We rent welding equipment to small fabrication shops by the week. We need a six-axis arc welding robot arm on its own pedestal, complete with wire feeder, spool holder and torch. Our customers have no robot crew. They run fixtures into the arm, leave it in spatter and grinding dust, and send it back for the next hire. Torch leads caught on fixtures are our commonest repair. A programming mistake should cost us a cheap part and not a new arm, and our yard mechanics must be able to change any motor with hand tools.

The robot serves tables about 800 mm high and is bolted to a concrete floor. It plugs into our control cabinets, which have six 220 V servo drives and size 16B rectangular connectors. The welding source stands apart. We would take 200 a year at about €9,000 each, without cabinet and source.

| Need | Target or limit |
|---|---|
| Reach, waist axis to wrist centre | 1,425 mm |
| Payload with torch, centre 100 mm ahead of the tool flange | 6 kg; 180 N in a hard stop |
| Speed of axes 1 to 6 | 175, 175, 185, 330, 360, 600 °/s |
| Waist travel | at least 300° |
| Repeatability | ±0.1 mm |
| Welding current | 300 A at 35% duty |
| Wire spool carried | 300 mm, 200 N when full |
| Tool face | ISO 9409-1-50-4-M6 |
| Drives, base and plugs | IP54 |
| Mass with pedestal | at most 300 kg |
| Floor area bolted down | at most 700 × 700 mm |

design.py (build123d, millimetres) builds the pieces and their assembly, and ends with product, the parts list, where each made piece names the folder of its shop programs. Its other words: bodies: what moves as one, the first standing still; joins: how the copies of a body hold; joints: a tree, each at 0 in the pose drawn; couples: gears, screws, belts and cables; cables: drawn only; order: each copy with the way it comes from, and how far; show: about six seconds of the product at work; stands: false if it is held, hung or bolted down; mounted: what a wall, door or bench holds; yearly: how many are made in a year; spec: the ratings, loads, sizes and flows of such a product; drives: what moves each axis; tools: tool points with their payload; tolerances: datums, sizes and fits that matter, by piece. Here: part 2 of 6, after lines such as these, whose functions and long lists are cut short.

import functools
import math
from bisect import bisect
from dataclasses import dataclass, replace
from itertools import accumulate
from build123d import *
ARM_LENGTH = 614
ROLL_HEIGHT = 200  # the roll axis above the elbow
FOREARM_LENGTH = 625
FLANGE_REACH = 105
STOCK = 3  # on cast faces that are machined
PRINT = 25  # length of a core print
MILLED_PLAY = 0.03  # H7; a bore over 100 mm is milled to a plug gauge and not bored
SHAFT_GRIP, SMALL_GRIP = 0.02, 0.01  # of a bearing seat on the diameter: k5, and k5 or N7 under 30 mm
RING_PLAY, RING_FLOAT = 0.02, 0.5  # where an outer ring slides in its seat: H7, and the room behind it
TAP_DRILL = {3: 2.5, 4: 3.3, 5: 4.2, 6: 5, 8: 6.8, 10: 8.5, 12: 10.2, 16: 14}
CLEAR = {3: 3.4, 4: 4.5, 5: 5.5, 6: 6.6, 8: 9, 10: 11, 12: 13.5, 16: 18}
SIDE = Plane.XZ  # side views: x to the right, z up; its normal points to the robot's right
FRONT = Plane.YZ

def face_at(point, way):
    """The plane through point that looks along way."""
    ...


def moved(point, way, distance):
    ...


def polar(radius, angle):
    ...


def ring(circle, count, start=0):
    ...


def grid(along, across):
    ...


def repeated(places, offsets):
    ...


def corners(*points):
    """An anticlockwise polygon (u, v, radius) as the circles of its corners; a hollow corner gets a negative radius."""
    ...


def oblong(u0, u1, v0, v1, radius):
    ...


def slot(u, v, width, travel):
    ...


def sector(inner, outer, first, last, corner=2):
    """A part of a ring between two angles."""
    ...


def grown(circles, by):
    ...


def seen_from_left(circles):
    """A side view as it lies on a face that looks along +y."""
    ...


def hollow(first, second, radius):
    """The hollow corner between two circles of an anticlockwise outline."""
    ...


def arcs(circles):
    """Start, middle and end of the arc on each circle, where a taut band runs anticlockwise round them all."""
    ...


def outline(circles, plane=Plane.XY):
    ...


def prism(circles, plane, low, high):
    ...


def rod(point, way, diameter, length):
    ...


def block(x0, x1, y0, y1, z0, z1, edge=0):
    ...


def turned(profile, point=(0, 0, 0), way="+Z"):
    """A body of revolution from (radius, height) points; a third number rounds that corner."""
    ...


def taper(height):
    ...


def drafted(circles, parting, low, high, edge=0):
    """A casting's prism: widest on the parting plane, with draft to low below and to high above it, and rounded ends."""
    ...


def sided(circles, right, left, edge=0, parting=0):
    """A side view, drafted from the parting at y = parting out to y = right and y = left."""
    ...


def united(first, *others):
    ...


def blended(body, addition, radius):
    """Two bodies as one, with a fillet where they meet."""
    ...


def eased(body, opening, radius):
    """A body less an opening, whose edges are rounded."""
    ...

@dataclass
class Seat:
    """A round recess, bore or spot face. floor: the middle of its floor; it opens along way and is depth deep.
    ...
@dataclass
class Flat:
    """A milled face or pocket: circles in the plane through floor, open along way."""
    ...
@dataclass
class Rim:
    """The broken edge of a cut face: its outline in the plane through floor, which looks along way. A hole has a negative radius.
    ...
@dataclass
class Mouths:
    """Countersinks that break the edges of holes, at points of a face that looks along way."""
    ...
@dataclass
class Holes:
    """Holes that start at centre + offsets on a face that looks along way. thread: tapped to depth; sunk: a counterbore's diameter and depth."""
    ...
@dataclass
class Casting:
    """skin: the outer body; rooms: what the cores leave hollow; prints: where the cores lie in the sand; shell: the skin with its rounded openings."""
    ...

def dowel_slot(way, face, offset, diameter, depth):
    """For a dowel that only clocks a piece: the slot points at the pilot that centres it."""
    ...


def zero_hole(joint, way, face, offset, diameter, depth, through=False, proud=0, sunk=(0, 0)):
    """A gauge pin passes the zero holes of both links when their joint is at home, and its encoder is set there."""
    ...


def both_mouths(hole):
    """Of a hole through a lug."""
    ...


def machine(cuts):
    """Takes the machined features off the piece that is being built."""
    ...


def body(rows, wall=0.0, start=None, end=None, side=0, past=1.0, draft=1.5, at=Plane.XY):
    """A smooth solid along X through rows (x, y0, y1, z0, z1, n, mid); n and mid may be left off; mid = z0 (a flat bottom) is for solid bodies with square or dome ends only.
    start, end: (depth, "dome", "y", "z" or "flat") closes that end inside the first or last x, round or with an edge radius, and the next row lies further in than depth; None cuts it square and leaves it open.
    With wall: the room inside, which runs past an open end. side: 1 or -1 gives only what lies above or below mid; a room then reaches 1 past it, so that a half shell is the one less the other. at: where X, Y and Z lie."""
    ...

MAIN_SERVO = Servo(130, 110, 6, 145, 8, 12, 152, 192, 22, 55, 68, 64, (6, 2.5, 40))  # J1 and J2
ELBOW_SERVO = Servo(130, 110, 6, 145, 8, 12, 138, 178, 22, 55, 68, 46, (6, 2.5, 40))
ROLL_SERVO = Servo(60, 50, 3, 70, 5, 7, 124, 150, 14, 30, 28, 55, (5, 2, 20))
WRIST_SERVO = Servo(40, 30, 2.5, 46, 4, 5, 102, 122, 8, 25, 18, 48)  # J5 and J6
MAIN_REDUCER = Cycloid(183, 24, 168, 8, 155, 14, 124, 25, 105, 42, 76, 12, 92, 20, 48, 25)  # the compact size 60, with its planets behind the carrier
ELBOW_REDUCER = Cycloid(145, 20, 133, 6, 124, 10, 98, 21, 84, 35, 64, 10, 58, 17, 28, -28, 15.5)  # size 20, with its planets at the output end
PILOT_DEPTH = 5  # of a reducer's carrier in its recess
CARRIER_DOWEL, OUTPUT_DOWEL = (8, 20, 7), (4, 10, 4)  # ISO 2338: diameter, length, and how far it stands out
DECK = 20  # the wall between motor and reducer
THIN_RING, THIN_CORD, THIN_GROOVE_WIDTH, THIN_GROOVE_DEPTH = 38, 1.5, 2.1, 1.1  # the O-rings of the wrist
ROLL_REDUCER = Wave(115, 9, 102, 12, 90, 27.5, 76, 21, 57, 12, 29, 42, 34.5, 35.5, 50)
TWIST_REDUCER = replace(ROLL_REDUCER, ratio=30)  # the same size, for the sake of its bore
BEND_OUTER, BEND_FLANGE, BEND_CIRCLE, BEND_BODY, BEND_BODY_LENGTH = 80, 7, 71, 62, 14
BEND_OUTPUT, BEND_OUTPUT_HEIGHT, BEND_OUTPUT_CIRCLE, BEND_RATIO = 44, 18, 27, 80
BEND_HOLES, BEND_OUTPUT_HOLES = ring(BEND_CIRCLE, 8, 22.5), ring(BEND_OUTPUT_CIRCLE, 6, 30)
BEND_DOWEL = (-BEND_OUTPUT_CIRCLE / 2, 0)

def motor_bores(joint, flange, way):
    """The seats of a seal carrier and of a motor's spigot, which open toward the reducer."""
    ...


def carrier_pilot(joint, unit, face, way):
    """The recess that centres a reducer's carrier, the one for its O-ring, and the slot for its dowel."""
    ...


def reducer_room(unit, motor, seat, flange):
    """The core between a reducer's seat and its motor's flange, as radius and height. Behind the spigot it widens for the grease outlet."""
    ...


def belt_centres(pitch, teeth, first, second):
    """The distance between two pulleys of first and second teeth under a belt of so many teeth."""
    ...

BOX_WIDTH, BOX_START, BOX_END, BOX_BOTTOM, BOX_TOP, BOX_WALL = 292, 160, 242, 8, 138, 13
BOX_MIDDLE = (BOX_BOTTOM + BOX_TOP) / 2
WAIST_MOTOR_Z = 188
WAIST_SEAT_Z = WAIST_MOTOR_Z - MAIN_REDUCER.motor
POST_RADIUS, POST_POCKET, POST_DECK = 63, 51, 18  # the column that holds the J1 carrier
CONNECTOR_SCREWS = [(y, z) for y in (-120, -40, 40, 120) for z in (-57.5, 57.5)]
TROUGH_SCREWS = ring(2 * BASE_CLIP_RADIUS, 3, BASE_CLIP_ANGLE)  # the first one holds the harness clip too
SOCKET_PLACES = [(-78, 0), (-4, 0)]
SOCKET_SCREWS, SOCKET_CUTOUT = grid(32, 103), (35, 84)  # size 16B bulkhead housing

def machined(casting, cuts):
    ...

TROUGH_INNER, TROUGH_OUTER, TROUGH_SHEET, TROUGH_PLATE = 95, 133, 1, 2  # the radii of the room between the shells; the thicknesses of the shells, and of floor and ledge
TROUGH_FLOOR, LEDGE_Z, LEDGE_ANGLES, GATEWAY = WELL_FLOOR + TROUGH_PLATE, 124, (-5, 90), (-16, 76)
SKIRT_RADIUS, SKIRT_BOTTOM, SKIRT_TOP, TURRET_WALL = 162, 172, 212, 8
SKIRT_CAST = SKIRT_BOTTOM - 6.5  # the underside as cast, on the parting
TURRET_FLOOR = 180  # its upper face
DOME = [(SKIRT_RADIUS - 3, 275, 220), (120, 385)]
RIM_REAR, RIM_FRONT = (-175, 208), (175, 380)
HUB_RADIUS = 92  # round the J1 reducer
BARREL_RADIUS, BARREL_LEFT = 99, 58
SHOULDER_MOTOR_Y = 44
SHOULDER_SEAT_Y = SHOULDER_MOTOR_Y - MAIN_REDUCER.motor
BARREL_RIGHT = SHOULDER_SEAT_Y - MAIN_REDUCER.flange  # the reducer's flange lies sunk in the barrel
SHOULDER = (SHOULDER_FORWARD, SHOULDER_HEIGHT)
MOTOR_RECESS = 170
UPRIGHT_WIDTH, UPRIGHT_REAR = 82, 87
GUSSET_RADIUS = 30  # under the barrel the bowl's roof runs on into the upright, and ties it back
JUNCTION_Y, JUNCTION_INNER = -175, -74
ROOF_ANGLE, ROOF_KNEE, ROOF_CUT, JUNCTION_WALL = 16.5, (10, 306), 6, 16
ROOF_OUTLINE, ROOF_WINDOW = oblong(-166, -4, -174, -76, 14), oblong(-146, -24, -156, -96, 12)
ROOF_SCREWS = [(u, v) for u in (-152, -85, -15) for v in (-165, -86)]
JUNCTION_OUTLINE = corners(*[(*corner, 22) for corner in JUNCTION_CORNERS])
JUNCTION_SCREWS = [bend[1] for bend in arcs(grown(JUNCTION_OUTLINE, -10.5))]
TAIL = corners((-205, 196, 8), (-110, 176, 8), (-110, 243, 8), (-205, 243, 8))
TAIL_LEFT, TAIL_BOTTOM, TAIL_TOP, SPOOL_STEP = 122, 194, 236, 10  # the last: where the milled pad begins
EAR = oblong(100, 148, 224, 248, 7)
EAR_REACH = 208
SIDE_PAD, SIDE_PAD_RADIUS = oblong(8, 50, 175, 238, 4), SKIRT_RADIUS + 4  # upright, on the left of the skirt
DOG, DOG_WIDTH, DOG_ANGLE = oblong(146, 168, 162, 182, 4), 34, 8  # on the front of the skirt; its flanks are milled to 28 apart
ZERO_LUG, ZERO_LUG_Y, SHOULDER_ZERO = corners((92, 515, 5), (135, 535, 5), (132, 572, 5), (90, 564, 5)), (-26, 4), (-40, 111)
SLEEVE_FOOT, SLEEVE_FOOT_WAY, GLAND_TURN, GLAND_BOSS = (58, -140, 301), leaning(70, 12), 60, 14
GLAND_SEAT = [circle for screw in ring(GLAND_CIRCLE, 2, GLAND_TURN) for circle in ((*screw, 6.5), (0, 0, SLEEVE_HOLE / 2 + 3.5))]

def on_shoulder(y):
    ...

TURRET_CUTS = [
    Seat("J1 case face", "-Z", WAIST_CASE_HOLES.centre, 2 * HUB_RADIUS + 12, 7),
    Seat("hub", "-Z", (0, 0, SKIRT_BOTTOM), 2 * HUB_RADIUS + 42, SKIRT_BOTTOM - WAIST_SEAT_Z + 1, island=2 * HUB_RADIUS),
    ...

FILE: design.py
@functools.cache
def turret_casting():
    low, cavity = SKIRT_CAST, MAIN_REDUCER.spigot / 2 - STOCK
    right, recess = BARREL_RIGHT - STOCK, MAIN_REDUCER.outer / 2 - 2
    reach = SKIRT_RADIUS + 10

    def under_rim(lift):
        return corners((RIM_REAR[0], low, 6), (RIM_FRONT[0], low, 6), (RIM_FRONT[0], RIM_FRONT[1] + lift, 6), (RIM_REAR[0], RIM_REAR[1] + lift, 6))

    def dome(inset):
        return turned([(0, low - 4 + inset), (DOME[0][0] - inset, low - 4 + inset), *[(r - inset, z - inset, *rest) for r, z, *rest in DOME], (0, DOME[-1][1] - inset)])

    skirt = turned([(0, low - 5), (SKIRT_RADIUS, low - 5), (SKIRT_RADIUS, SKIRT_TOP, 4), (SKIRT_RADIUS - 8, SKIRT_TOP + 8), (0, SKIRT_TOP + 8)])
    upright = sided([(100, 200, 8), (138, 200, 8), (*SHOULDER, BARREL_RADIUS - 3), (34, 335, -56)], -UPRIGHT_WIDTH / 2, UPRIGHT_WIDTH / 2 + 5, edge=12)
    ears = (sided(EAR, -reach, reach, edge=2) & rod((0, 0, 200), "+Z", 2 * EAR_REACH, 60)).solid()
    box = sided(JUNCTION_OUTLINE, JUNCTION_Y - STOCK, 0)
    barrel = turned([(0, right), (BARREL_RADIUS - taper(right), right), (BARREL_RADIUS, 0), (BARREL_RADIUS - taper(BARREL_LEFT), BARREL_LEFT, 5),
                     (MOTOR_RECESS / 2 - 2, BARREL_LEFT), (MOTOR_RECESS / 2 - 3, SHOULDER_MOTOR_Y + STOCK), (0, SHOULDER_MOTOR_Y + STOCK)], on_shoulder(0), "+Y")
    with BuildPart() as skin:
        for inset, addition, radius in ((0, box, 8), (0.3, upright, 16), (0.6, ears, 6)):
            add(blended(dome(inset), addition, radius))
        add(skirt)
        add(sided(under_rim(0), -reach - 10, reach + 10), mode=Mode.INTERSECT)
        add(rod((0, 0, WAIST_SEAT_Z - 10), "+Z", 2 * (HUB_RADIUS + STOCK), 90) & sided(oblong(-110, 110, WAIST_SEAT_Z - 5.5, SKIRT_BOTTOM + 10, 5), -110, 110))
        add(upright)
        add(barrel)
        add(sided(ZERO_LUG, *ZERO_LUG_Y, edge=2))
        add(sided(DOG, -DOG_WIDTH / 2, DOG_WIDTH / 2, edge=2))
        add(sided(SIDE_PAD, 0, reach) & rod((0, 0, low), "+Z", 2 * SIDE_PAD_RADIUS, 80))
        add(box)
        add(sided(TAIL, -2, TAIL_LEFT))
    inside = turned([(0, TURRET_FLOOR), (DOME[0][0] - TURRET_WALL, TURRET_FLOOR, 6), *[(r - TURRET_WALL, *rest) for r, *rest in DOME], (0, DOME[-1][1])])
    gland_boss = prism(grown(GLAND_SEAT, 5), face_at(SLEEVE_FOOT, SLEEVE_FOOT_WAY), -GLAND_BOSS, 60)
    mouth = corners((-reach, JUNCTION_INNER, 6), (UPRIGHT_REAR, JUNCTION_INNER, GUSSET_RADIUS), (UPRIGHT_REAR, 0, 6), (reach, 0, 6), (reach, reach, 6), (-reach, reach, 6))
    with BuildPart() as bowl:
        add([prism(under_rim(-12), SIDE, -reach, reach), prism(mouth, Plane.XY, low, 420)])  # roofed on the right, open on the left
        add(inside, mode=Mode.INTERSECT)
        add(block(UPRIGHT_REAR, 200, -UPRIGHT_WIDTH / 2 + 1, UPRIGHT_WIDTH / 2 + 4, low, 420, edge=6), mode=Mode.SUBTRACT)
        add(rod((0, 0, TURRET_FLOOR - 2), "+Z", MOTOR_RECESS - 4, WAIST_MOTOR_Z + STOCK - TURRET_FLOOR + 2), mode=Mode.SUBTRACT)
        add([gland_boss, rod(on_shoulder(right - 2), "+Y", 2 * BARREL_RADIUS + 2, BARREL_LEFT - right + 4)], mode=Mode.SUBTRACT)
    web = prism(corners((80, 196, 8), (138, 196, 8), (185, 340, 8), (80, 340, 8)), SIDE, -UPRIGHT_WIDTH / 2 + 10, UPRIGHT_WIDTH / 2 - 10)
    junction = prism(grown(JUNCTION_OUTLINE, -JUNCTION_WALL), SIDE, -JUNCTION_INNER + TURRET_WALL, -JUNCTION_Y + 12) - (gland_boss & block(0, reach, JUNCTION_Y - STOCK, 0, low, 420))
    waist = turned([(0, WAIST_SEAT_Z - 12), (cavity, WAIST_SEAT_Z - 12), *reducer_room(MAIN_REDUCER, MAIN_SERVO, WAIST_SEAT_Z, WAIST_MOTOR_Z)])
    shoulder = turned([(0, right - 5), (recess, right - 5), (recess, SHOULDER_SEAT_Y - STOCK), (cavity, SHOULDER_SEAT_Y - STOCK),
                       *reducer_room(MAIN_REDUCER, MAIN_SERVO, SHOULDER_SEAT_Y, SHOULDER_MOTOR_Y)], on_shoulder(0), "+Y")
    prints = [sided(corners((-165, 200, 8), (140, 200, 8), (140, 405, 8), (60, 405, 8), (-165, 275, 8)), -90, 156) & rod((0, 0, 195), "+Z", 2 * SKIRT_RADIUS - 10, 220),
              sided(grown(JUNCTION_OUTLINE, -7), JUNCTION_Y - PRINT, 0),
              sided(oblong(-cavity - 6, cavity + 6, WAIST_SEAT_Z - PRINT - 5, WAIST_SEAT_Z + 5, 6), -cavity - 4, cavity + 4),
              sided([(*SHOULDER, recess + 4)], right - PRINT, 0), sided([(*SHOULDER, MAIN_SERVO.spigot / 2 + 2)], 0, SHOULDER_MOTOR_Y + PRINT)]
    return Casting(skin.part.solid(), [bowl.part.solid(), web, junction, waist, shoulder], prints)


def make_turret():
    return machined(turret_casting(), TURRET_CUTS)


# ---------------------------------------------------------------- Lower arm
ARM_PARTING, ARM_WALL = -130, 7
ARM_PLANE = Plane((0, 0, 0), (0, 0, 1), (0, 1, 0))  # rows run up the arm: z, x from, x to, y from, y to
ARM_ROWS = [(*row[:5], (5, row[5]), ARM_PARTING) for row in [
    (-91, -91, 91, -174, -106, 2.4), (12, -93, 86, -178, -100, 2.4), (100, -98, 58, -179, -104, 2.6), (180, -102, 28, -178, -112, 3), (260, -103, 12, -177, -114, 3.2),
    (360, -103, 7, -177, -114, 3.2), (450, -97, 15, -177, -112, 3), (530, -85, 39, -178, -105, 2.6), (602, -69, 64, -177, -97, 2.4), (681, -67, 67, -174, -100, 2.4)]]
ARM_ENDS = dict(start=(91, "z"), end=(67, "z"), at=ARM_PLANE)
LOWER_HUB, UPPER_HUB = 88, 64  # radii
ELBOW_MOTOR_Y = 20
ELBOW_SEAT_Y = ELBOW_MOTOR_Y - ELBOW_REDUCER.motor
SHOULDER_OUTPUT_Y, ELBOW_OUTPUT_Y = SHOULDER_SEAT_Y - MAIN_REDUCER.output, ELBOW_SEAT_Y - ELBOW_REDUCER.output
HUBS = [(0, LOWER_HUB, SHOULDER_OUTPUT_Y), (ARM_LENGTH, UPPER_HUB, ELBOW_OUTPUT_Y)]
ARM_DECK = 16
ARM_WINDOW = oblong(-68, -32, 288, 352, 11)
ARM_LUG = corners((-64, 104, 8), (-12, 104, 8), (-20, 176, 8), (-64, 176, 8))
ARM_LUG_Y = -62
ELBOW_ZERO, ELBOW_ZERO_Y = 96, -106  # below the elbow, on the arm's inner face
ARM_PAD, ARM_PAD_Y, ARM_SADDLE, ARM_EARTH = oblong(-60, -36, 290, 348, 6), -165, (-50, 309), (-44, 339)  # inside, behind the window
HUB_EDGE = 3  # of the openings that the sleeve passes
SLANTS = [Plane((0, -156, 0), z_dir=(0.3, -1, -0.35)), Plane((0, -156, ARM_LENGTH), z_dir=(0.3, -1, 0.3))]  # the open faces of the hubs

SHOULDER_CARRIER_HOLES = Holes("J2 carrier screws", "-Y", (0, SHOULDER_OUTPUT_Y - ARM_DECK, 0), MAIN_REDUCER.output_holes, ARM_DECK + 1, diameter=CLEAR[12], through=True)
ELBOW_CARRIER_HOLES = Holes("J3 carrier screws", "-Y", (0, ELBOW_OUTPUT_Y - ARM_DECK, ARM_LENGTH), ELBOW_REDUCER.output_holes, ARM_DECK + 1, diameter=CLEAR[10], through=True)
ARM_GREASE_HOLES = [Holes("grease inlet", "-Y", holes.centre, [(0, 0)], ARM_DECK + 1, thread=6, through=True) for holes in (SHOULDER_CARRIER_HOLES, ELBOW_CARRIER_HOLES)]
SADDLE_HOLE, ARM_EARTH_HOLE = (Holes(name, "+Y", (x, ARM_PAD_Y, z), [(0, 0)], 6.5, thread=size) for name, (x, z), size in (("saddle screw", ARM_SADDLE, 3), ("earth screw", ARM_EARTH, 4)))
ARM_CUTS = [
    Seat("J2 screw face", "-Y", SHOULDER_CARRIER_HOLES.centre, MAIN_REDUCER.output_circle + 24, 9),
    Seat("J3 screw face", "-Y", ELBOW_CARRIER_HOLES.centre, ELBOW_REDUCER.output_circle + 22, STOCK + 1),
    SHOULDER_CARRIER_HOLES, ELBOW_CARRIER_HOLES, *ARM_GREASE_HOLES,
    Seat("J2 hub face", "+Y", (0, SHOULDER_OUTPUT_Y + PILOT_DEPTH, 0), 2 * LOWER_HUB + 4, STOCK + 1),
    *carrier_pilot("J2", MAIN_REDUCER, (0, SHOULDER_OUTPUT_Y, 0), "+Y"),
    Seat("J3 hub face", "+Y", (0, ELBOW_OUTPUT_Y + PILOT_DEPTH, ARM_LENGTH), 2 * UPPER_HUB + 4, STOCK + 1),
    *carrier_pilot("J3", ELBOW_REDUCER, (0, ELBOW_OUTPUT_Y, ARM_LENGTH), "+Y"),
    Flat("saddle pad", "+Y", (0, ARM_PAD_Y, 0), seen_from_left(grown(ARM_WINDOW, -1)), STOCK + 1),
    SADDLE_HOLE, ARM_EARTH_HOLE,
    zero_hole("J2", "+Y", (0, ARM_LUG_Y, 0), (SHOULDER_ZERO[0], -SHOULDER_ZERO[1]), 6, 10, proud=1),
    zero_hole("J3", "+Y", (0, ELBOW_ZERO_Y, ARM_LENGTH), (0, ELBOW_ZERO), 6, ARM_WALL + 3, through=True, proud=3),
    *[Rim("edges of the hubs", "+Y", (0, output + PILOT_DEPTH, z), [(0, 0, radius - taper(output + PILOT_DEPTH - ARM_PARTING - 3))]) for z, radius, output in HUBS],
]


@functools.cache
def arm_casting():
    def slanted(solid, wall=0):
        return solid.cut(*[rod(slant.offset(-wall).origin, tuple(slant.z_dir), 420, 90) for slant in SLANTS])

    with BuildPart() as skin:
        add(blended(body(ARM_ROWS, **ARM_ENDS), sided(ARM_LUG, ARM_PARTING + 3, ARM_LUG_Y, edge=3, parting=ARM_PARTING + 3), 6))
        for z, radius, output in HUBS:
            add(sided([(0, z, radius)], ARM_PARTING + 3, output + PILOT_DEPTH + STOCK, parting=ARM_PARTING + 3))
    shell = outside = slanted(skin.part).solid()
    inside = (slanted(body(ARM_ROWS, ARM_WALL, **ARM_ENDS), ARM_WALL) - prism(ARM_PAD, SIDE, -ARM_PAD_Y - STOCK, 190)).solid()
    for z, radius, floor in ((0, LOWER_HUB - 26, ARM_DECK + 10 - SHOULDER_OUTPUT_Y), (ARM_LENGTH, UPPER_HUB - 15, ARM_DECK + STOCK - ELBOW_OUTPUT_Y)):
        opening = turned([(0, floor), (radius, floor, 4), (radius, 190), (0, 190)], (0, 0, z), "-Y")
        shell, inside = eased(shell, opening, HUB_EDGE), blended(inside, opening, HUB_EDGE)
    prints = [sided([(0, z, radius + 22)], -205, -116, parting=ARM_PARTING) for z, radius in ((0, LOWER_HUB), (ARM_LENGTH, UPPER_HUB))]
    prints.append(sided(grown(ARM_WINDOW, 3), ARM_PARTING, -95, parting=ARM_PARTING))
    return Casting(outside, [inside, prism(ARM_WINDOW, SIDE, 105, 135)], prints, shell)


def make_lower_arm():
    return machined(arm_casting(), ARM_CUTS)


# ---------------------------------------------------------------- Elbow housing
ELBOW_RADIUS, ELBOW_LEFT = 80, 27
ROLL_RADIUS, ROLL_FRONT = 69, 235
CASE_REAR, CASE_FLOOR, CASE_FRONT, CASE_COVER = 70, 96, 104, 8  # the J4 belt case along x
ROLL_BELT_PITCH, ROLL_BELT_TEETH, ROLL_MOTOR_TEETH, ROLL_PULLEY_TEETH = 5, 75, 24, 36
ROLL_MOTOR_Y = belt_centres(ROLL_BELT_PITCH, ROLL_BELT_TEETH, ROLL_MOTOR_TEETH, ROLL_PULLEY_TEETH)
CASE_LOBE, CASE_ROUND = (ROLL_MOTOR_Y, ROLL_HEIGHT, 42), (0, ROLL_HEIGHT, 72)
CASE_OUTLINE = [CASE_LOBE, hollow(CASE_LOBE, CASE_ROUND, 120), CASE_ROUND, hollow(CASE_ROUND, CASE_LOBE, 120)]
CASE_ROOM = [(ROLL_MOTOR_Y, ROLL_HEIGHT, 26), (0, ROLL_HEIGHT, 39)]
CASE_SCREWS = [(-50, 36), (-50, -36), (30, 55), (30, -55), (ROLL_MOTOR_Y - 44, 41), (ROLL_MOTOR_Y - 44, -41)]
ROLL_SEAT_X, ROLL_BORE = 128, 118
ROLL_BEARING = (100, 125, 13)  # bore, outside, width; its outer ring slides, as the reducer takes the thrust
ROLL_ZERO, ROLL_ZERO_PIN, ROLL_ZERO_LENGTH = 67.5, 4, 8  # at home a gauge pin lies in the grooves on top of barrel and forearm
TOP_PAD = oblong(106, 146, -62, 62, 19)
TOP_PAD_Z = 273
ELBOW_BOSS, ELBOW_BOSS_Y = (112, 52, 28), 40
LOBE_OUTLINE = corners((104, 106, 26), (228, 106, 60), (222, 258, 50), (104, 258, 40))
LOBE_Y = -135
LOBE_SCREWS = [(113.5, 150), (216, 170), *[bend[1] for bend in arcs(grown(LOBE_OUTLINE, -9.5))[2:]]]
LEAD_HOLE, LEAD_BORE = (104, -104, 200), 42
LOOP_HOLE, LOOP_BORE = (157, -66, ROLL_HEIGHT - 45), 14  # for the wrist leads, from the junction box into the barrel
ELBOW_PROFILE = [(0, 0, ELBOW_RADIUS), (214, 134, 10), (214, 165, 10), (112, 165, 10), (66, 106, -36), (38, 80, -10), (18, 96, 10), (-38, 96, 10), (-62, 76, -12)]
ELBOW_END = [(*arcs(ELBOW_PROFILE)[4][2], 0), *ELBOW_PROFILE[5:], ELBOW_PROFILE[0], (*polar(15, 48), ELBOW_RADIUS)]  # the part of the profile that bounds the motor's face
ELBOW_POCKET = corners((88, 18, 8), (166, 98, 8), (112, 98, 8), (112, 66, 30))
ELBOW_LUG, ELBOW_LUG_Y = oblong(-16, 16, -112, -70, 6), (-34, 2)


def on_roll(x):
    return x, 0, ROLL_HEIGHT


ELBOW_CASE_HOLES = Holes("J3 case screws", "-Y", (0, ELBOW_SEAT_Y, 0), ELBOW_REDUCER.holes, 13, thread=6)
ELBOW_MOTOR_HOLES = Holes("J3 motor screws", "+Y", (0, ELBOW_MOTOR_Y, 0), ELBOW_SERVO.holes, 16, thread=8)
ELBOW_GREASE_HOLES = Holes("J3 grease outlet", "-X", (-ELBOW_RADIUS + 3, -14, 0), [(0, 0)], 21, thread=6, through=True, sunk=(12, 0.5), proud=5)
BRACKET_HOLES = Holes("feeder bracket screws", "+Y", (-10, ELBOW_MOTOR_Y, 88), [(-22, 0), (22, 0)], 14, thread=8)
LOBE_HOLES = Holes("junction cover screws", "-Y", (0, LOBE_Y, 0), LOBE_SCREWS, 8, thread=4)
ROLL_CASE_HOLES = Holes("J4 flange screws", "+X", on_roll(ROLL_SEAT_X), ROLL_REDUCER.holes, 9, thread=4)
CASE_HOLES = Holes("belt case screws", "-X", on_roll(CASE_REAR), [(y, -z) for y, z in CASE_SCREWS], 12, thread=5)
PAYLOAD_HOLES = Holes("payload screws", "+Z", (126, 0, TOP_PAD_Z), [(0, -44), (0, 44)], 10, thread=6)
ELBOW_ZERO_HOLE = zero_hole("J3", "-Y", (0, ELBOW_LUG_Y[0], 0), (0, -ELBOW_ZERO), 6, ELBOW_LUG_Y[1] - ELBOW_LUG_Y[0], through=True, proud=1)
ELBOW_CUTS = [
    Flat("J3 motor face", "+Y", (0, ELBOW_MOTOR_Y, 0), oblong(-92, 76, -116, 92, 12), ELBOW_LEFT - ELBOW_MOTOR_Y + 1),
    ELBOW_MOTOR_HOLES, BRACKET_HOLES,
    Seat("J3 case face", "-Y", ELBOW_CASE_HOLES.centre, ELBOW_REDUCER.outer + 5, STOCK + 1),
    Seat("J3 case bore", "-Y", (0, ELBOW_SEAT_Y + ELBOW_REDUCER.spigot_height + 2, 0), ELBOW_REDUCER.spigot + MILLED_PLAY, ELBOW_REDUCER.spigot_height + 2, fit=True),
    *motor_bores("J3", (0, ELBOW_MOTOR_Y, 0), "-Y"),
    ELBOW_CASE_HOLES, ELBOW_ZERO_HOLE, *both_mouths(ELBOW_ZERO_HOLE),
    Flat("junction face", "-Y", LOBE_HOLES.centre, oblong(92, 240, 94, 270, 12), STOCK + 1),
    LOBE_HOLES, Seat("loop hole face", "-Y", LOOP_HOLE, LOOP_BORE + 8, STOCK + 2), Holes("loop hole", "-Y", LOOP_HOLE, [(0, 0)], 46, diameter=LOOP_BORE, through=True),
    Seat("barrel face", "+X", on_roll(ROLL_FRONT), 2 * ROLL_RADIUS + 6, 6),
    Seat("J4 flange seat", "+X", ROLL_CASE_HOLES.centre, ROLL_BORE, ROLL_FRONT - ROLL_SEAT_X),
    Seat("J4 body bore", "+X", on_roll(CASE_FLOOR - 1), ROLL_REDUCER.body, ROLL_SEAT_X - CASE_FLOOR + 1, fit=True),
    Seat("J4 bearing seat", "+X", on_roll(ROLL_FRONT - ROLL_BEARING[2] - RING_FLOAT), ROLL_BEARING[1] + MILLED_PLAY, ROLL_BEARING[2] + RING_FLOAT, fit=True),
    Seat("J4 zero groove", "+X", (ROLL_FRONT - ROLL_ZERO_LENGTH, 0, ROLL_HEIGHT + ROLL_ZERO), ROLL_ZERO_PIN, ROLL_ZERO_LENGTH),
    ROLL_CASE_HOLES,
    Flat("belt case face", "-X", on_roll(CASE_REAR), oblong(-84, ROLL_MOTOR_Y + 52, -82, 82, 11), 7),
    CASE_HOLES, Holes("lobe holes", "-X", CASE_HOLES.centre, [*CASE_HOLES.offsets[-2:], (ROLL_MOTOR_Y + 34, 0)], CASE_FRONT + 4 - CASE_REAR, diameter=4, through=True), ELBOW_GREASE_HOLES,
    Holes("lead hole", "-X", LEAD_HOLE, [(0, 0)], 20, diameter=LEAD_BORE, through=True),
    Flat("top pad", "+Z", (0, 0, TOP_PAD_Z), grown(TOP_PAD, 2), 8),
    PAYLOAD_HOLES, Mouths(PAYLOAD_HOLES.name, "+Z", PAYLOAD_HOLES.points, PAYLOAD_HOLES.thread),
    Rim("edge of the motor face", "+Y", (0, ELBOW_MOTOR_Y, 0), seen_from_left(grown(ELBOW_END, -taper(ELBOW_MOTOR_Y))), closed=False),
    Rim("edge of the junction box", "-Y", LOBE_HOLES.centre, grown(LOBE_OUTLINE, -taper(LOBE_Y))),
    Rim("edge of the barrel", "+X", on_roll(ROLL_FRONT), [(0, 0, ROLL_RADIUS)]),
    Rim("edge of the top pad", "+Z", (0, 0, TOP_PAD_Z), TOP_PAD),
]


@functools.cache
def elbow_casting():
    right, cavity, reach = ELBOW_SEAT_Y - STOCK, ELBOW_REDUCER.spigot / 2 - STOCK, ROLL_MOTOR_Y + 45

    def along(x0, x1):  # the draft of faces that look along the roll axis
        return sided(oblong(x0, x1, 100, 300, 6), -reach, reach)

    with BuildPart() as skin:
        plate = blended(sided(ELBOW_PROFILE, right, ELBOW_LEFT, edge=8), sided([ELBOW_BOSS], 0, ELBOW_BOSS_Y, edge=5), 5)
        pad = (prism(TOP_PAD, Plane.XY, ROLL_HEIGHT + 10, 290) & sided(oblong(100, 152, ROLL_HEIGHT, TOP_PAD_Z + STOCK, 2), -70, 70)).solid()
        add(blended(blended(rod(on_roll(CASE_REAR + 10), "+X", 2 * ROLL_RADIUS, 190), plate, 10), pad, 5))
        add(blended(rod(on_roll(CASE_REAR + 12), "+X", 2 * ROLL_RADIUS - 0.6, 186), sided(LOBE_OUTLINE, LOBE_Y - STOCK, 0), 6))
        add(sided(oblong(-100, ROLL_FRONT + 4, -130, 300, 6), -reach, reach), mode=Mode.INTERSECT)
        add(prism(CASE_OUTLINE, FRONT, 50, 120) & along(CASE_REAR - 6.5, CASE_FRONT + 4))
        add(sided(ELBOW_LUG, *ELBOW_LUG_Y, edge=2))
    barrel = turned([(0, CASE_FLOOR - 2), (ROLL_REDUCER.body / 2 - STOCK, CASE_FLOOR - 2), (ROLL_REDUCER.body / 2 - STOCK, ROLL_SEAT_X + STOCK), (ROLL_BORE / 2 - 2, ROLL_SEAT_X + STOCK),
                     (ROLL_BORE / 2 - 2, ROLL_FRONT + 10), (0, ROLL_FRONT + 10)], on_roll(0), "+X")
    belt_room = prism([(y, z, r + 1) for y, z, r in CASE_ROOM], FRONT, CASE_REAR - 12, CASE_FLOOR)
    elbow = turned([(0, right - 5), (cavity, right - 5), (cavity, ELBOW_MOTOR_Y - DECK), (ELBOW_SERVO.spigot / 2 - STOCK, ELBOW_MOTOR_Y - DECK),
                    (ELBOW_SERVO.spigot / 2 - STOCK, ELBOW_LEFT + 5), (0, ELBOW_LEFT + 5)], (0, 0, 0), "+Y")
    junction = prism(grown(LOBE_OUTLINE, -14), SIDE, 30, -LOBE_Y + 10) - [rod(on_roll(100), "+X", 2 * ROLL_RADIUS, 120), sided([(LOOP_HOLE[0], LOOP_HOLE[2] - 10, 14), (LOOP_HOLE[0], LOOP_HOLE[2], 14)], LOOP_HOLE[1] - 2, 0)]
    pocket = prism(ELBOW_POCKET, SIDE, -ELBOW_LEFT + 12, -right + 4)
    prints = [sided(oblong(ROLL_FRONT - 10, ROLL_FRONT + PRINT + 4, ROLL_HEIGHT - 63, ROLL_HEIGHT + 63, 6), -61, 61),
              sided(oblong(CASE_REAR - PRINT - 12, CASE_REAR + 4, ROLL_HEIGHT - 50, ROLL_HEIGHT + 50, 6), -48, ROLL_MOTOR_Y + 34),
              sided([(0, 0, cavity + 4)], right - PRINT, ELBOW_LEFT + PRINT), sided(grown(LOBE_OUTLINE, -7), LOBE_Y - PRINT, 0),
              sided(grown(ELBOW_POCKET, 4), right - PRINT, 0)]
    return Casting(skin.part.solid(), [barrel, belt_room, elbow, junction, pocket], prints)


def make_elbow_housing():
    return machined(elbow_casting(), ELBOW_CUTS)


# ---------------------------------------------------------------- Forearm
ROOT_X, ROOT_RADIUS, ROOT_FLANGE, MOUTH_RADIUS, MOUTH_TOP = 237, 67, 19, 53, 34
LEG_FACE, COVER_THICKNESS, LEG_WALL, TIP_RADIUS = 85, 8, 7, 55
SLOT_HALF, SLOT_START, SLOT_EDGE, CHAMBER_FLOOR, MOTOR_PAD = 58, 410, 8, 65, 62
LEG_OUTLINE = [(278, 29, 16), (332, -90, -100), (562, -123, -80), (FOREARM_LENGTH, 0, TIP_RADIUS), (590, 134, -80), (385, -57, 150), (280, 75, 18)]
ROOT_PROFILE = corners((232.5, -74, 6), (266, -74, 8), (332, -6, 90), (392, 14, 6), (392, 72, 6), (232.5, 72, 6))
ROOT_FLARE = [(0, 0, ROOT_RADIUS - 1), (105, -22, -38), (80, 20, 3), (-80, 20, 3), (-105, -22, -38)]
COVER_SCREWS = [(270, 22), (271, 84), (428, 79), (520, 61), (612, 47), (672, -7), (598, -41), (480, -17), (372, 11)]
WRIST_BELT_PITCH, WRIST_PULLEY_TEETH, BEND_BELT_TEETH, TWIST_BELT_TEETH = 3, 30, 237, 204
WRIST_MOTOR_Z = 62
BEND_CENTRES, TWIST_CENTRES = (belt_centres(WRIST_BELT_PITCH, teeth, WRIST_PULLEY_TEETH, WRIST_PULLEY_TEETH) for teeth in (BEND_BELT_TEETH, TWIST_BELT_TEETH))
BEND_MOTOR_X, TWIST_MOTOR_X = (FOREARM_LENGTH - math.sqrt(centres**2 - WRIST_MOTOR_Z**2) for centres in (BEND_CENTRES, TWIST_CENTRES))
MOTOR_PLATE_LENGTH, MOTOR_PLATE_HEIGHT, MOTOR_PLATE_THICKNESS = 74, 40, 4
MOTOR_PLATE_SCREWS = grid(58, 22)
BEND_SEAT_Y, BEND_BOSS_Y, BEND_BOSS_RADIUS = -63, -50, 47
TRUNNION_BEARING = (60, 78, 10)  # its outer ring slides, as the reducer takes the thrust
TRUNNION_BEARING_Y = 60
ROOT_PILOT, ROOT_PILOT_DEPTH, ROOT_BORE, ROOT_WEB, ROOT_SCREW_CIRCLE = 76, 3, 67, 16, 87
ROOT_SCREWS = [polar(ROOT_SCREW_CIRCLE / 2, angle) for angle in (35, 145, 195, 245, 295, 345)]  # where a driver reaches them through the mouth
ROOT_DOWEL = (-ROOT_SCREW_CIRCLE / 2, 0)
BEND_ZERO = (33, 30)  # from the J5 axis, seen from the left
SOCKET_ASIDE, SOCKET_Z, WRIST_SOCKET_SCREWS = 13, 29, [(-18, 0), (18, 0)]  # each wrist motor is plugged in under the other leg's cover
WRIST_SOCKET_FACES = [((BEND_MOTOR_X - SOCKET_ASIDE, CHAMBER_FLOOR, SOCKET_Z), "+Y"), ((TWIST_MOTOR_X + SOCKET_ASIDE, -CHAMBER_FLOOR, SOCKET_Z), "-Y")]
LEAD_WAYS, LEAD_WAY = [(284.5, 30.5), (399.5, -33.5)], (23, 33)  # where the leads come up from the mouth to the motors


def on_bend(y):
    return FOREARM_LENGTH, y, 0


ROOT_HOLES = Holes("roll shaft screws", "-X", (ROOT_X, 0, 0), [(y, -z) for y, z in ROOT_SCREWS], ROOT_FLANGE, diameter=CLEAR[6], through=True)
ROOT_SCREW_FACE = Seat("root screw face", "+X", (ROOT_X + ROOT_WEB, 0, 0), ROOT_SCREW_CIRCLE + 13, ROOT_FLANGE - ROOT_WEB + 1)
WRIST_SOCKET_HOLES = [Holes("socket screws", way, centre, WRIST_SOCKET_SCREWS, 7, thread=3) for centre, way in WRIST_SOCKET_FACES]
BEND_BORE = Seat("J5 body bore", "-Y", on_bend(BEND_BOSS_Y + 1), BEND_BODY, BEND_BOSS_Y - BEND_SEAT_Y + 1, fit=True)
RIGHT_COVER_HOLES = Holes("cover screws", "-Y", (0, -LEG_FACE, 0), COVER_SCREWS, 9, thread=4)
LEFT_COVER_HOLES = Holes("cover screws", "+Y", (0, LEG_FACE, 0), [(x, -z) for x, z in COVER_SCREWS], 9, thread=4)
BEND_PLATE_HOLES = Holes("motor plate screws", "-Y", (BEND_MOTOR_X, -MOTOR_PAD, WRIST_MOTOR_Z), MOTOR_PLATE_SCREWS, 8, thread=4, through=True)
TWIST_PLATE_HOLES = Holes("motor plate screws", "+Y", (TWIST_MOTOR_X, MOTOR_PAD, WRIST_MOTOR_Z), MOTOR_PLATE_SCREWS, 8, thread=4, through=True)
BEND_CASE_HOLES = Holes("J5 flange screws", "-Y", on_bend(BEND_SEAT_Y), BEND_HOLES, BEND_BOSS_Y - BEND_SEAT_Y, thread=4, through=True)

FOREARM_CUTS = [
    Seat("root face", "-X", ROOT_HOLES.centre, 2 * ROOT_RADIUS + 6, 6),
    Seat("root bore", "-X", (ROOT_X + ROOT_FLANGE + 1, 0, 0), ROOT_BORE, ROOT_FLANGE + 1),
    Seat("root pilot", "-X", (ROOT_X + ROOT_PILOT_DEPTH + 1, 0, 0), ROOT_PILOT, ROOT_PILOT_DEPTH + 1, fit=True),
    Seat("J4 zero groove", "-X", (ROOT_X + ROLL_ZERO_LENGTH, 0, ROLL_ZERO), ROLL_ZERO_PIN, ROLL_ZERO_LENGTH),
    ROOT_HOLES, ROOT_SCREW_FACE, dowel_slot("-X", ROOT_HOLES.centre, ROOT_DOWEL, OUTPUT_DOWEL[0], OUTPUT_DOWEL[2] + 1),
    Flat("cover face", "-Y", RIGHT_COVER_HOLES.centre, grown(LEG_OUTLINE, 2), STOCK + 1),
    Flat("cover face", "+Y", LEFT_COVER_HOLES.centre, seen_from_left(grown(LEG_OUTLINE, 2)), STOCK + 1),
    *[cut for holes in (BEND_PLATE_HOLES, TWIST_PLATE_HOLES) for cut in (
        Flat("motor pad", holes.way, holes.centre, oblong(-40, 40, -21, 21, 5), LEG_FACE - MOTOR_PAD),
        Flat("motor window", holes.way, moved(holes.centre, holes.way, -9), oblong(-24, 24, -21, 21, 4.5), 9), holes)],
    *[Flat("lead window", way, moved((x, y, WRIST_MOTOR_Z), way, -11), oblong(-28, 28, -14, 14, 8.5), 11) for (x, y, _), way in WRIST_SOCKET_FACES],
    *WRIST_SOCKET_HOLES, RIGHT_COVER_HOLES, LEFT_COVER_HOLES,
    Seat("J5 flange seat", "-Y", BEND_CASE_HOLES.centre, BEND_OUTER + 2, LEG_FACE + BEND_SEAT_Y),
    BEND_BORE, BEND_CASE_HOLES,
    Seat("bearing face", "+Y", on_bend(TRUNNION_BEARING_Y + TRUNNION_BEARING[2]), TRUNNION_BEARING[1] + 4, LEG_FACE - TRUNNION_BEARING_Y - TRUNNION_BEARING[2]),
    Seat("bearing shoulder", "+Y", on_bend(SLOT_HALF - 1), TRUNNION_BEARING[1] - 5, TRUNNION_BEARING[2] + 3),
    Seat("bearing seat", "+Y", on_bend(TRUNNION_BEARING_Y - RING_FLOAT), TRUNNION_BEARING[1] + RING_PLAY, TRUNNION_BEARING[2] + RING_FLOAT, fit=True),
    zero_hole("J5", "+Y", on_bend(TRUNNION_BEARING_Y + TRUNNION_BEARING[2] + 2), BEND_ZERO, 4, TRUNNION_BEARING_Y + TRUNNION_BEARING[2] + 3 - SLOT_HALF, through=True, proud=1),
]


@functools.cache
def forearm_casting():
    face, rear = LEG_FACE + STOCK, ROOT_X - 4.5
    legs, chambers = sided(grown(LEG_OUTLINE, taper(LEG_FACE)), -face, face), []
    for side in (1, -1):
        depth = side * (face + 1 - CHAMBER_FLOOR)
        chamber = drafted(grown(LEG_OUTLINE, -LEG_WALL), SIDE.offset(-side * (face + 1)), 0, depth, edge=2)
        bosses = [drafted([(x, z, 7)], SIDE.offset(-side * (CHAMBER_FLOOR - 1)), 0, -depth * 1.2) for x, z in COVER_SCREWS]
        if side > 0:
            bosses.append(sided([(FOREARM_LENGTH, 0, TIP_RADIUS - 4)], CHAMBER_FLOOR - 1, TRUNNION_BEARING_Y + TRUNNION_BEARING[2] + 2, parting=CHAMBER_FLOOR - 1))
        chambers.append(chamber.cut(*bosses))
    with BuildPart() as root:
        add(rod((rear - 5, 0, 0), "+X", 2 * ROOT_RADIUS, 170))
        add(prism(ROOT_FLARE, FRONT, 270, 400))
        add(sided(ROOT_PROFILE, -face, face), mode=Mode.INTERSECT)
    slot = prism([(SLOT_START + SLOT_HALF, 0, SLOT_HALF - 0.5), (FOREARM_LENGTH + 160, 0, SLOT_HALF + 0.5)], Plane.XY, -70, 102)
    boss = turned([(0, 0), (BEND_BOSS_RADIUS - 1, 0), (BEND_BOSS_RADIUS - 1, SLOT_HALF + 3 + BEND_BOSS_Y, 3), (0, SLOT_HALF + 3 + BEND_BOSS_Y)], on_bend(-SLOT_HALF - 3), "+Y")
    skin, shell = united(legs, root.part).cut(*chambers), united(eased(legs, slot, SLOT_EDGE), root.part, boss).cut(*chambers)
    mouth = rod((ROOT_X + ROOT_FLANGE, 0, 0), "+X", 2 * MOUTH_RADIUS, 200) & block(0, 500, -70, 70, -70, MOUTH_TOP)
    motors = block(271, 405, -SLOT_HALF + 3, SLOT_HALF - 3, MOUTH_TOP + 5.5, 86, edge=3)
    leads = [block(x - LEAD_WAY[0] / 2, x + LEAD_WAY[0] / 2, y - LEAD_WAY[1] / 2, y + LEAD_WAY[1] / 2, 10, 74, edge=6) for x, y in LEAD_WAYS]
    prints = [sided(corners((270, -78, 8), (FOREARM_LENGTH + 75, -78, 8), (FOREARM_LENGTH + 75, 116, 8), (SLOT_START - 12, 116, 8), (SLOT_START - 12, 40, 8), (270, 40, 8)), -SLOT_HALF - SLOT_EDGE - 2, SLOT_HALF + SLOT_EDGE + 2),
              sided(oblong(rear - PRINT, ROOT_X + 5, -35, 35, 6), -34, 34)]
    return Casting(skin.solid(), [mouth, motors, *leads, rod((rear - 5, 0, 0), "+X", 60, ROOT_FLANGE + 12)], prints, shell.solid())


def make_forearm():
    return machined(forearm_casting(), FOREARM_CUTS)


# ---------------------------------------------------------------- Wrist body
WRIST_PARTING, HEAD_REAR, WRIST_HALF, CHEEK_RADIUS = 46, 38, 56, 42
TOOL_FLANGE, TOOL_FLANGE_THICKNESS = 68, 12
TWIST_OUTPUT_X = FLANGE_REACH - TOOL_FLANGE_THICKNESS
TWIST_SEAT_X = TWIST_OUTPUT_X - TWIST_REDUCER.output_height
TWIST_INPUT_X = TWIST_SEAT_X - TWIST_REDUCER.input_depth
HEAD_OUTLINE = [(2, 10, 57), (2, -8, 57), (41, -47, 19)]
HEAD_SCREWS = grid(86, 98)
CHEEK_Y, CABLE_WAY = -48, (-29, 18)  # the right cheek's face; the gap between the cheeks
MODULE, PINION_TEETH, GEAR_TEETH, MITRE_TEETH = 1, 25, 47, 20
TRANSFER_Y = MODULE * (PINION_TEETH + GEAR_TEETH) / 2
GEAR_FLOOR, CROSS_BORE = 29, 38
END_CAP_Y = CABLE_WAY[1] + 2  # the cap lies wholly in the cross bore, behind the cheek's drafted face
FRONT_BEARING, REAR_BEARING, INPUT_BEARING = (12, 24, 6), (6, 13, 5), (8, 22, 7)  # 6901, 686, 608
FRONT_BEARING_X, REAR_BEARING_X = 22, -30
TRUNNION_SCREWS = ring(48, 4, 45)
# Both gear pairs run in one closed room. It takes a measured 43 cm3 of NLGI 0 gear grease, three quarters of its 57 cm3, so that both pairs dip in every pose;
# the grease is pressed in at the mitres and let out at the spur gear. The J6 reducer's flange shuts the room, and is set on flange sealant
LINER_SEAL, INPUT_SEAL = (28, 35, 4), (8, 16, 4)
GEAR_CASE_X, GEAR_CASE_STOCK, TWIST_LINER_SEAT, TWIST_LINER_COLLAR = GEAR_FLOOR - 10, 1.5, 30, (35, 3)
REAR_FACE_X = 4 - CHEEK_RADIUS
TWIST_ZERO = (0, 61)  # a gauge sets the tool dowel to this hole


def on_transfer(x):
    return x, TRANSFER_Y, 0


TWIST_CASE_HOLES = Holes("J6 flange screws", "+X", (TWIST_SEAT_X, 0, 0), TWIST_REDUCER.holes, 9, thread=4)
HEAD_HOLES = Holes("cover screws", "+X", (TWIST_SEAT_X, 0, 0), HEAD_SCREWS, 9, thread=4)
TRUNNION_HOLES = Holes("trunnion screws", "+Y", (0, WRIST_HALF, 0), TRUNNION_SCREWS, 9, thread=4)
CHEEK_HOLES = Holes("J5 output screws", "+Y", (0, BEND_SEAT_Y + BEND_OUTPUT_HEIGHT + 8, 0), BEND_OUTPUT_HOLES, 9, diameter=CLEAR[5], through=True)
WRIST_GREASE_HOLES = [Holes("grease inlet", "-X", (REAR_FACE_X, 28, 14), [(0, 0)], 10, thread=6, sunk=(10, 0.5), proud=4),
                      Holes("grease outlet", "-X", (GEAR_CASE_X - GEAR_CASE_STOCK, -6, 23), [(0, 0)], GEAR_FLOOR - GEAR_CASE_X + GEAR_CASE_STOCK, thread=6, through=True, proud=1)]
WRIST_CUTS = [
    Flat("head face", "+X", TWIST_CASE_HOLES.centre, oblong(-68, 72, -72, 70, 11), STOCK + 1),
    Seat("J6 body bore", "+X", (TWIST_SEAT_X - TWIST_REDUCER.depth - 1, 0, 0), TWIST_REDUCER.body, TWIST_REDUCER.depth + 1, fit=True),
    Seat("gear room", "+X", (GEAR_FLOOR, 0, 0), MODULE * GEAR_TEETH + 7, 18),
    Seat("screw room", "+X", (GEAR_FLOOR - 3, 0, 0), TWIST_REDUCER.input + 2, 3),
    Seat("liner seat", "+X", (GEAR_CASE_X - 2, 0, 0), TWIST_LINER_SEAT, GEAR_FLOOR - 3 - GEAR_CASE_X + 2, fit=True),
    Seat("pinion room", "+X", on_transfer(GEAR_FLOOR), MODULE * PINION_TEETH + 3, TWIST_SEAT_X - GEAR_FLOOR),
    Seat("mitre gear way", "+X", on_transfer(8), FRONT_BEARING[1] - 2, GEAR_FLOOR - 8),
    Seat("front bearing seat", "+X", on_transfer(FRONT_BEARING_X), FRONT_BEARING[1] - SMALL_GRIP, GEAR_FLOOR - FRONT_BEARING_X, fit=True),
    TWIST_CASE_HOLES, HEAD_HOLES, zero_hole("J6", "+X", TWIST_CASE_HOLES.centre, TWIST_ZERO, 4, 8),
    Flat("left face", "+Y", TRUNNION_HOLES.centre, oblong(-54, 88, -70, 72, 11), 7),
    Seat("cross bore", "+Y", (0, CABLE_WAY[1] - 1, 0), CROSS_BORE, WRIST_HALF - THIN_GROOVE_WIDTH - CABLE_WAY[1] + 1, fit=True),
    Seat("O-ring recess", "+Y", (0, WRIST_HALF - THIN_GROOVE_WIDTH, 0), THIN_RING + 2 * THIN_GROOVE_DEPTH, THIN_GROOVE_WIDTH),
    Seat("J5 screw face", "+Y", CHEEK_HOLES.centre, CROSS_BORE - 2, CABLE_WAY[1] - CHEEK_HOLES.centre[1]),
    Holes("datum hole", "+Y", CHEEK_HOLES.centre, [(0, 0)], CHEEK_HOLES.depth + 6, diameter=12, through=True, reamed=True),  # the J5 pilot is bored true to it
    TRUNNION_HOLES, zero_hole("J5", "+Y", TRUNNION_HOLES.centre, BEND_ZERO, 4, 8),
    Seat("right face", "-Y", (0, CHEEK_Y, 0), 2 * BEND_BOSS_RADIUS + 6, 10),
    Seat("J5 pilot", "-Y", (0, BEND_SEAT_Y + BEND_OUTPUT_HEIGHT, 0), BEND_OUTPUT, BEND_SEAT_Y + BEND_OUTPUT_HEIGHT - CHEEK_Y, fit=True),
    CHEEK_HOLES, dowel_slot("-Y", (0, BEND_SEAT_Y + BEND_OUTPUT_HEIGHT, 0), BEND_DOWEL, OUTPUT_DOWEL[0], OUTPUT_DOWEL[2] + 1),
    Seat("liner face", "-X", (GEAR_CASE_X, 0, 0), TWIST_LINER_COLLAR[0] + 1, GEAR_CASE_STOCK + 1),
    Seat("rear spot face", "-X", on_transfer(REAR_FACE_X), REAR_BEARING[1] + 7, 5),
    Holes("shaft way", "-X", on_transfer(REAR_FACE_X), [(0, 0)], 24, diameter=REAR_BEARING[1] - 2, through=True),
    Seat("rear bearing seat", "-X", on_transfer(REAR_BEARING_X + REAR_BEARING[2]), REAR_BEARING[1] - SMALL_GRIP, REAR_BEARING_X + REAR_BEARING[2] - REAR_FACE_X, fit=True),
    *WRIST_GREASE_HOLES, Holes("grease way", "-X", moved(WRIST_GREASE_HOLES[0].centre, "+X", 10), [(0, 0)], 19, diameter=TAP_DRILL[6]),
]


@functools.cache
def wrist_casting():
    parting, front = FRONT.offset(WRIST_PARTING), TWIST_SEAT_X + STOCK - WRIST_PARTING
    cheeks = prism([(0, 0, CHEEK_RADIUS), (50, -40, 6), (50, 40, 6)], SIDE, -70, 70)
    with BuildPart() as skin:
        add(drafted(HEAD_OUTLINE, parting, HEAD_REAR - WRIST_PARTING, 0, edge=5))
        add(drafted(HEAD_OUTLINE, parting, 0, front))
        add([drafted([(y, z, 7), (0.8 * y, 0.8 * z, 11)], parting, 0, front) for y, z in HEAD_SCREWS[:3]])
        add(drafted(oblong(CHEEK_Y + 6, WRIST_HALF - 20, -33, 33, 6), parting, GEAR_CASE_X - GEAR_CASE_STOCK - WRIST_PARTING, 0, edge=4))
        add(drafted(oblong(CABLE_WAY[1], WRIST_HALF + 4.5, -52, 52, 5), parting, -CHEEK_RADIUS - 2 - WRIST_PARTING, 0) & cheeks)
        add(drafted(oblong(CHEEK_Y - 4.5, CABLE_WAY[0], -52, 52, 5), parting, -CHEEK_RADIUS - 2 - WRIST_PARTING, 0) & cheeks)
        add(drafted([(0, 0, TWIST_REDUCER.body / 2 - STOCK)], FRONT.offset(TWIST_SEAT_X + STOCK + 1), -TWIST_REDUCER.depth - 2, 0, edge=3), mode=Mode.SUBTRACT)
    return Casting(skin.part.solid(), [], [])


def make_wrist_body():
    return machined(wrist_casting(), WRIST_CUTS)


# ---------------------------------------------------------------- Plates and covers
SHEET_COVER = 2
CONNECTOR_PLATE = (286, 128, 5)
GASKET, GASKET_SQUEEZE = 1.5, 0.3
CONNECTOR_OUTLINE = oblong(-CONNECTOR_PLATE[0] / 2, CONNECTOR_PLATE[0] / 2, -CONNECTOR_PLATE[1] / 2, CONNECTOR_PLATE[1] / 2, 3)
WELD_PLACE, WELD_THREAD, GAS_PLACE, GAS_THREAD = (112, -24), 25, (112, 24), 14
BOARD, BOARD_PLACE, BOARD_SCREWS, STANDOFF = (70, 44, 1.6), (60, 22), grid(62, 36), 8
EARTH_PLACE = (-118, -24)
BATTERY_PLACE, BATTERY_WINDOW, BATTERY_SCREWS = (60, -26), (57, 33), [(0, -21.5), (0, 21.5)]  # the pack is changed from outside


def tapped(name, thickness, offsets, size):
    return Holes(name, "+Z", (0, 0, thickness), offsets, thickness, thread=size, through=True)


def round_holes(offsets, diameter):
    return [[(u, v, diameter / 2)] for u, v in offsets]


def windows(offsets, size):
    return [oblong(u - size[0] / 2, u + size[0] / 2, v - size[1] / 2, v + size[1] / 2, 2) for u, v in offsets]


@dataclass
class Plate:
    """A flat piece on z = 0: its outline, its openings, and the holes that are drilled afterwards."""
    circles: list
    thickness: float
    openings: list
    cuts: tuple = ()


def flat_piece(plate):
    with BuildPart() as piece:
        with BuildSketch():
            add(outline(plate.circles))
            add([outline(opening) for opening in plate.openings], mode=Mode.SUBTRACT)
        extrude(amount=plate.thickness)
        machine(plate.cuts)
    return piece.part


CONNECTOR = Plate(CONNECTOR_OUTLINE, CONNECTOR_PLATE[2], [
    *round_holes(CONNECTOR_SCREWS, CLEAR[5]), *round_holes([WELD_PLACE], WELD_THREAD + 0.5), *round_holes([GAS_PLACE], GAS_THREAD + 0.5),
    *windows(SOCKET_PLACES, SOCKET_CUTOUT), *windows([BATTERY_PLACE], BATTERY_WINDOW)], [
    tapped("socket screws", CONNECTOR_PLATE[2], repeated(SOCKET_PLACES, SOCKET_SCREWS), 4),
    tapped("earth screw", CONNECTOR_PLATE[2], [EARTH_PLACE], 4),
    tapped("standoffs", CONNECTOR_PLATE[2], repeated([BOARD_PLACE], BOARD_SCREWS), 3),
    tapped("battery screws", CONNECTOR_PLATE[2], repeated([BATTERY_PLACE], BATTERY_SCREWS), 3)])
PANEL_GASKET = Plate(CONNECTOR_OUTLINE, GASKET, [*round_holes(CONNECTOR_SCREWS, CLEAR[5]), oblong(-BOX_WIDTH / 2 + 12, BOX_WIDTH / 2 - 12, BOX_WALL + BOX_BOTTOM - BOX_MIDDLE, BOX_TOP - BOX_WALL - BOX_MIDDLE, 6)])
BLOCK_SCREWS = [(-22, 0), (22, 0)]  # of a harness connector block
TURRET_BLOCK, ELBOW_BLOCK = (-28, 238), (163, 192)
TURRET_EARTH, ELBOW_EARTH = (-106, 238), (135, 164)
TURRET_COVER = Plate(grown(JUNCTION_OUTLINE, -taper(JUNCTION_Y)), SHEET_COVER, round_holes([*JUNCTION_SCREWS, *repeated([TURRET_BLOCK], BLOCK_SCREWS), TURRET_EARTH], CLEAR[4]))
TURRET_LID = Plate(ROOF_OUTLINE, SHEET_COVER, round_holes(ROOF_SCREWS, CLEAR[4]))
BELT_TRAVEL, WRIST_BELT_TRAVEL = 3, 4  # of a motor in its slots
ROLL_PLATE_THICKNESS, ROLL_PLATE_SCREWS = 6, [(-46, 20), (-46, -20), (36, 0)]
CABLE_HOLE, BELT_HOOK = 30, 6  # the J4 motor goes in this much nearer, so that its pulley's flange passes the belt
INSPECTION_PLACE, INSPECTION_HOLE = (44, 22), 16  # the J4 belt is seen and plucked through it
CASE_LID = Plate([(y, z - ROLL_HEIGHT, r) for y, z, r in CASE_OUTLINE], CASE_COVER,
                 [[(0, 0, CABLE_HOLE / 2)], *round_holes([INSPECTION_PLACE], INSPECTION_HOLE), slot(ROLL_MOTOR_Y - BELT_HOOK / 2, 0, 46, BELT_TRAVEL + BELT_HOOK)],
                 [tapped("motor plate screws", CASE_COVER, repeated([(ROLL_MOTOR_Y, 0)], ROLL_PLATE_SCREWS), 5),
                  Holes("cover screws", "+Z", (0, 0, CASE_COVER), CASE_SCREWS, CASE_COVER, diameter=CLEAR[5], through=True)])
ROLL_PLATE = Plate([(-50, -26, 5), (25, -25, 6), (36, 0, 7), (25, 25, 6), (-50, 26, 5)], ROLL_PLATE_THICKNESS,
                   [[(0, 0, ROLL_SERVO.spigot / 2 + 0.15)], *[slot(u, v, CLEAR[5], BELT_TRAVEL) for u, v in ROLL_PLATE_SCREWS]],
                   [tapped("motor screws", ROLL_PLATE_THICKNESS, ROLL_SERVO.holes, 5)])
WRIST_PLATE = Plate(oblong(-MOTOR_PLATE_LENGTH / 2, MOTOR_PLATE_LENGTH / 2, -MOTOR_PLATE_HEIGHT / 2, MOTOR_PLATE_HEIGHT / 2, 5), MOTOR_PLATE_THICKNESS,
                    [[(0, 0, WRIST_SERVO.spigot / 2 + 0.15)], *[slot(u, v, CLEAR[4], WRIST_BELT_TRAVEL) for u, v in MOTOR_PLATE_SCREWS]],
                    [tapped("motor screws", MOTOR_PLATE_THICKNESS, WRIST_SERVO.holes, 4)])


TROUGH_BOTTOM = Plate([(0, 0, TROUGH_OUTER + TROUGH_SHEET + 0.5)], TROUGH_PLATE, [*round_holes(TROUGH_SCREWS, CLEAR[6]), [(0, 0, POST_RADIUS + 10)]])
LEDGE = Plate(sector(TROUGH_INNER + 0.02, TROUGH_OUTER - 0.02, *LEDGE_ANGLES), TROUGH_PLATE, [])


def make_trough_floor():
    return flat_piece(TROUGH_BOTTOM)


def make_trough_ledge():
    return flat_piece(LEDGE)


def make_connector_plate():
    return flat_piece(CONNECTOR)


def make_panel_gasket():
    return flat_piece(PANEL_GASKET)


def make_turret_side_cover():
    return flat_piece(TURRET_COVER)


def make_turret_top_cover():
    return flat_piece(TURRET_LID)


def make_belt_case_cover():
    return flat_piece(CASE_LID)


def make_roll_motor_plate():
    return flat_piece(ROLL_PLATE)


def make_wrist_motor_plate():
    return flat_piece(WRIST_PLATE)


def make_battery_board():
    with BuildPart() as board:
        with BuildSketch():
            Rectangle(*BOARD[:2])
            with Locations(*BOARD_SCREWS):
                Circle(1.6, mode=Mode.SUBTRACT)
        extrude(amount=BOARD[2])
    return board.part


COVER_FLOOR, COVER_EDGE, COVER_SUNK = 2.5, 4, 4
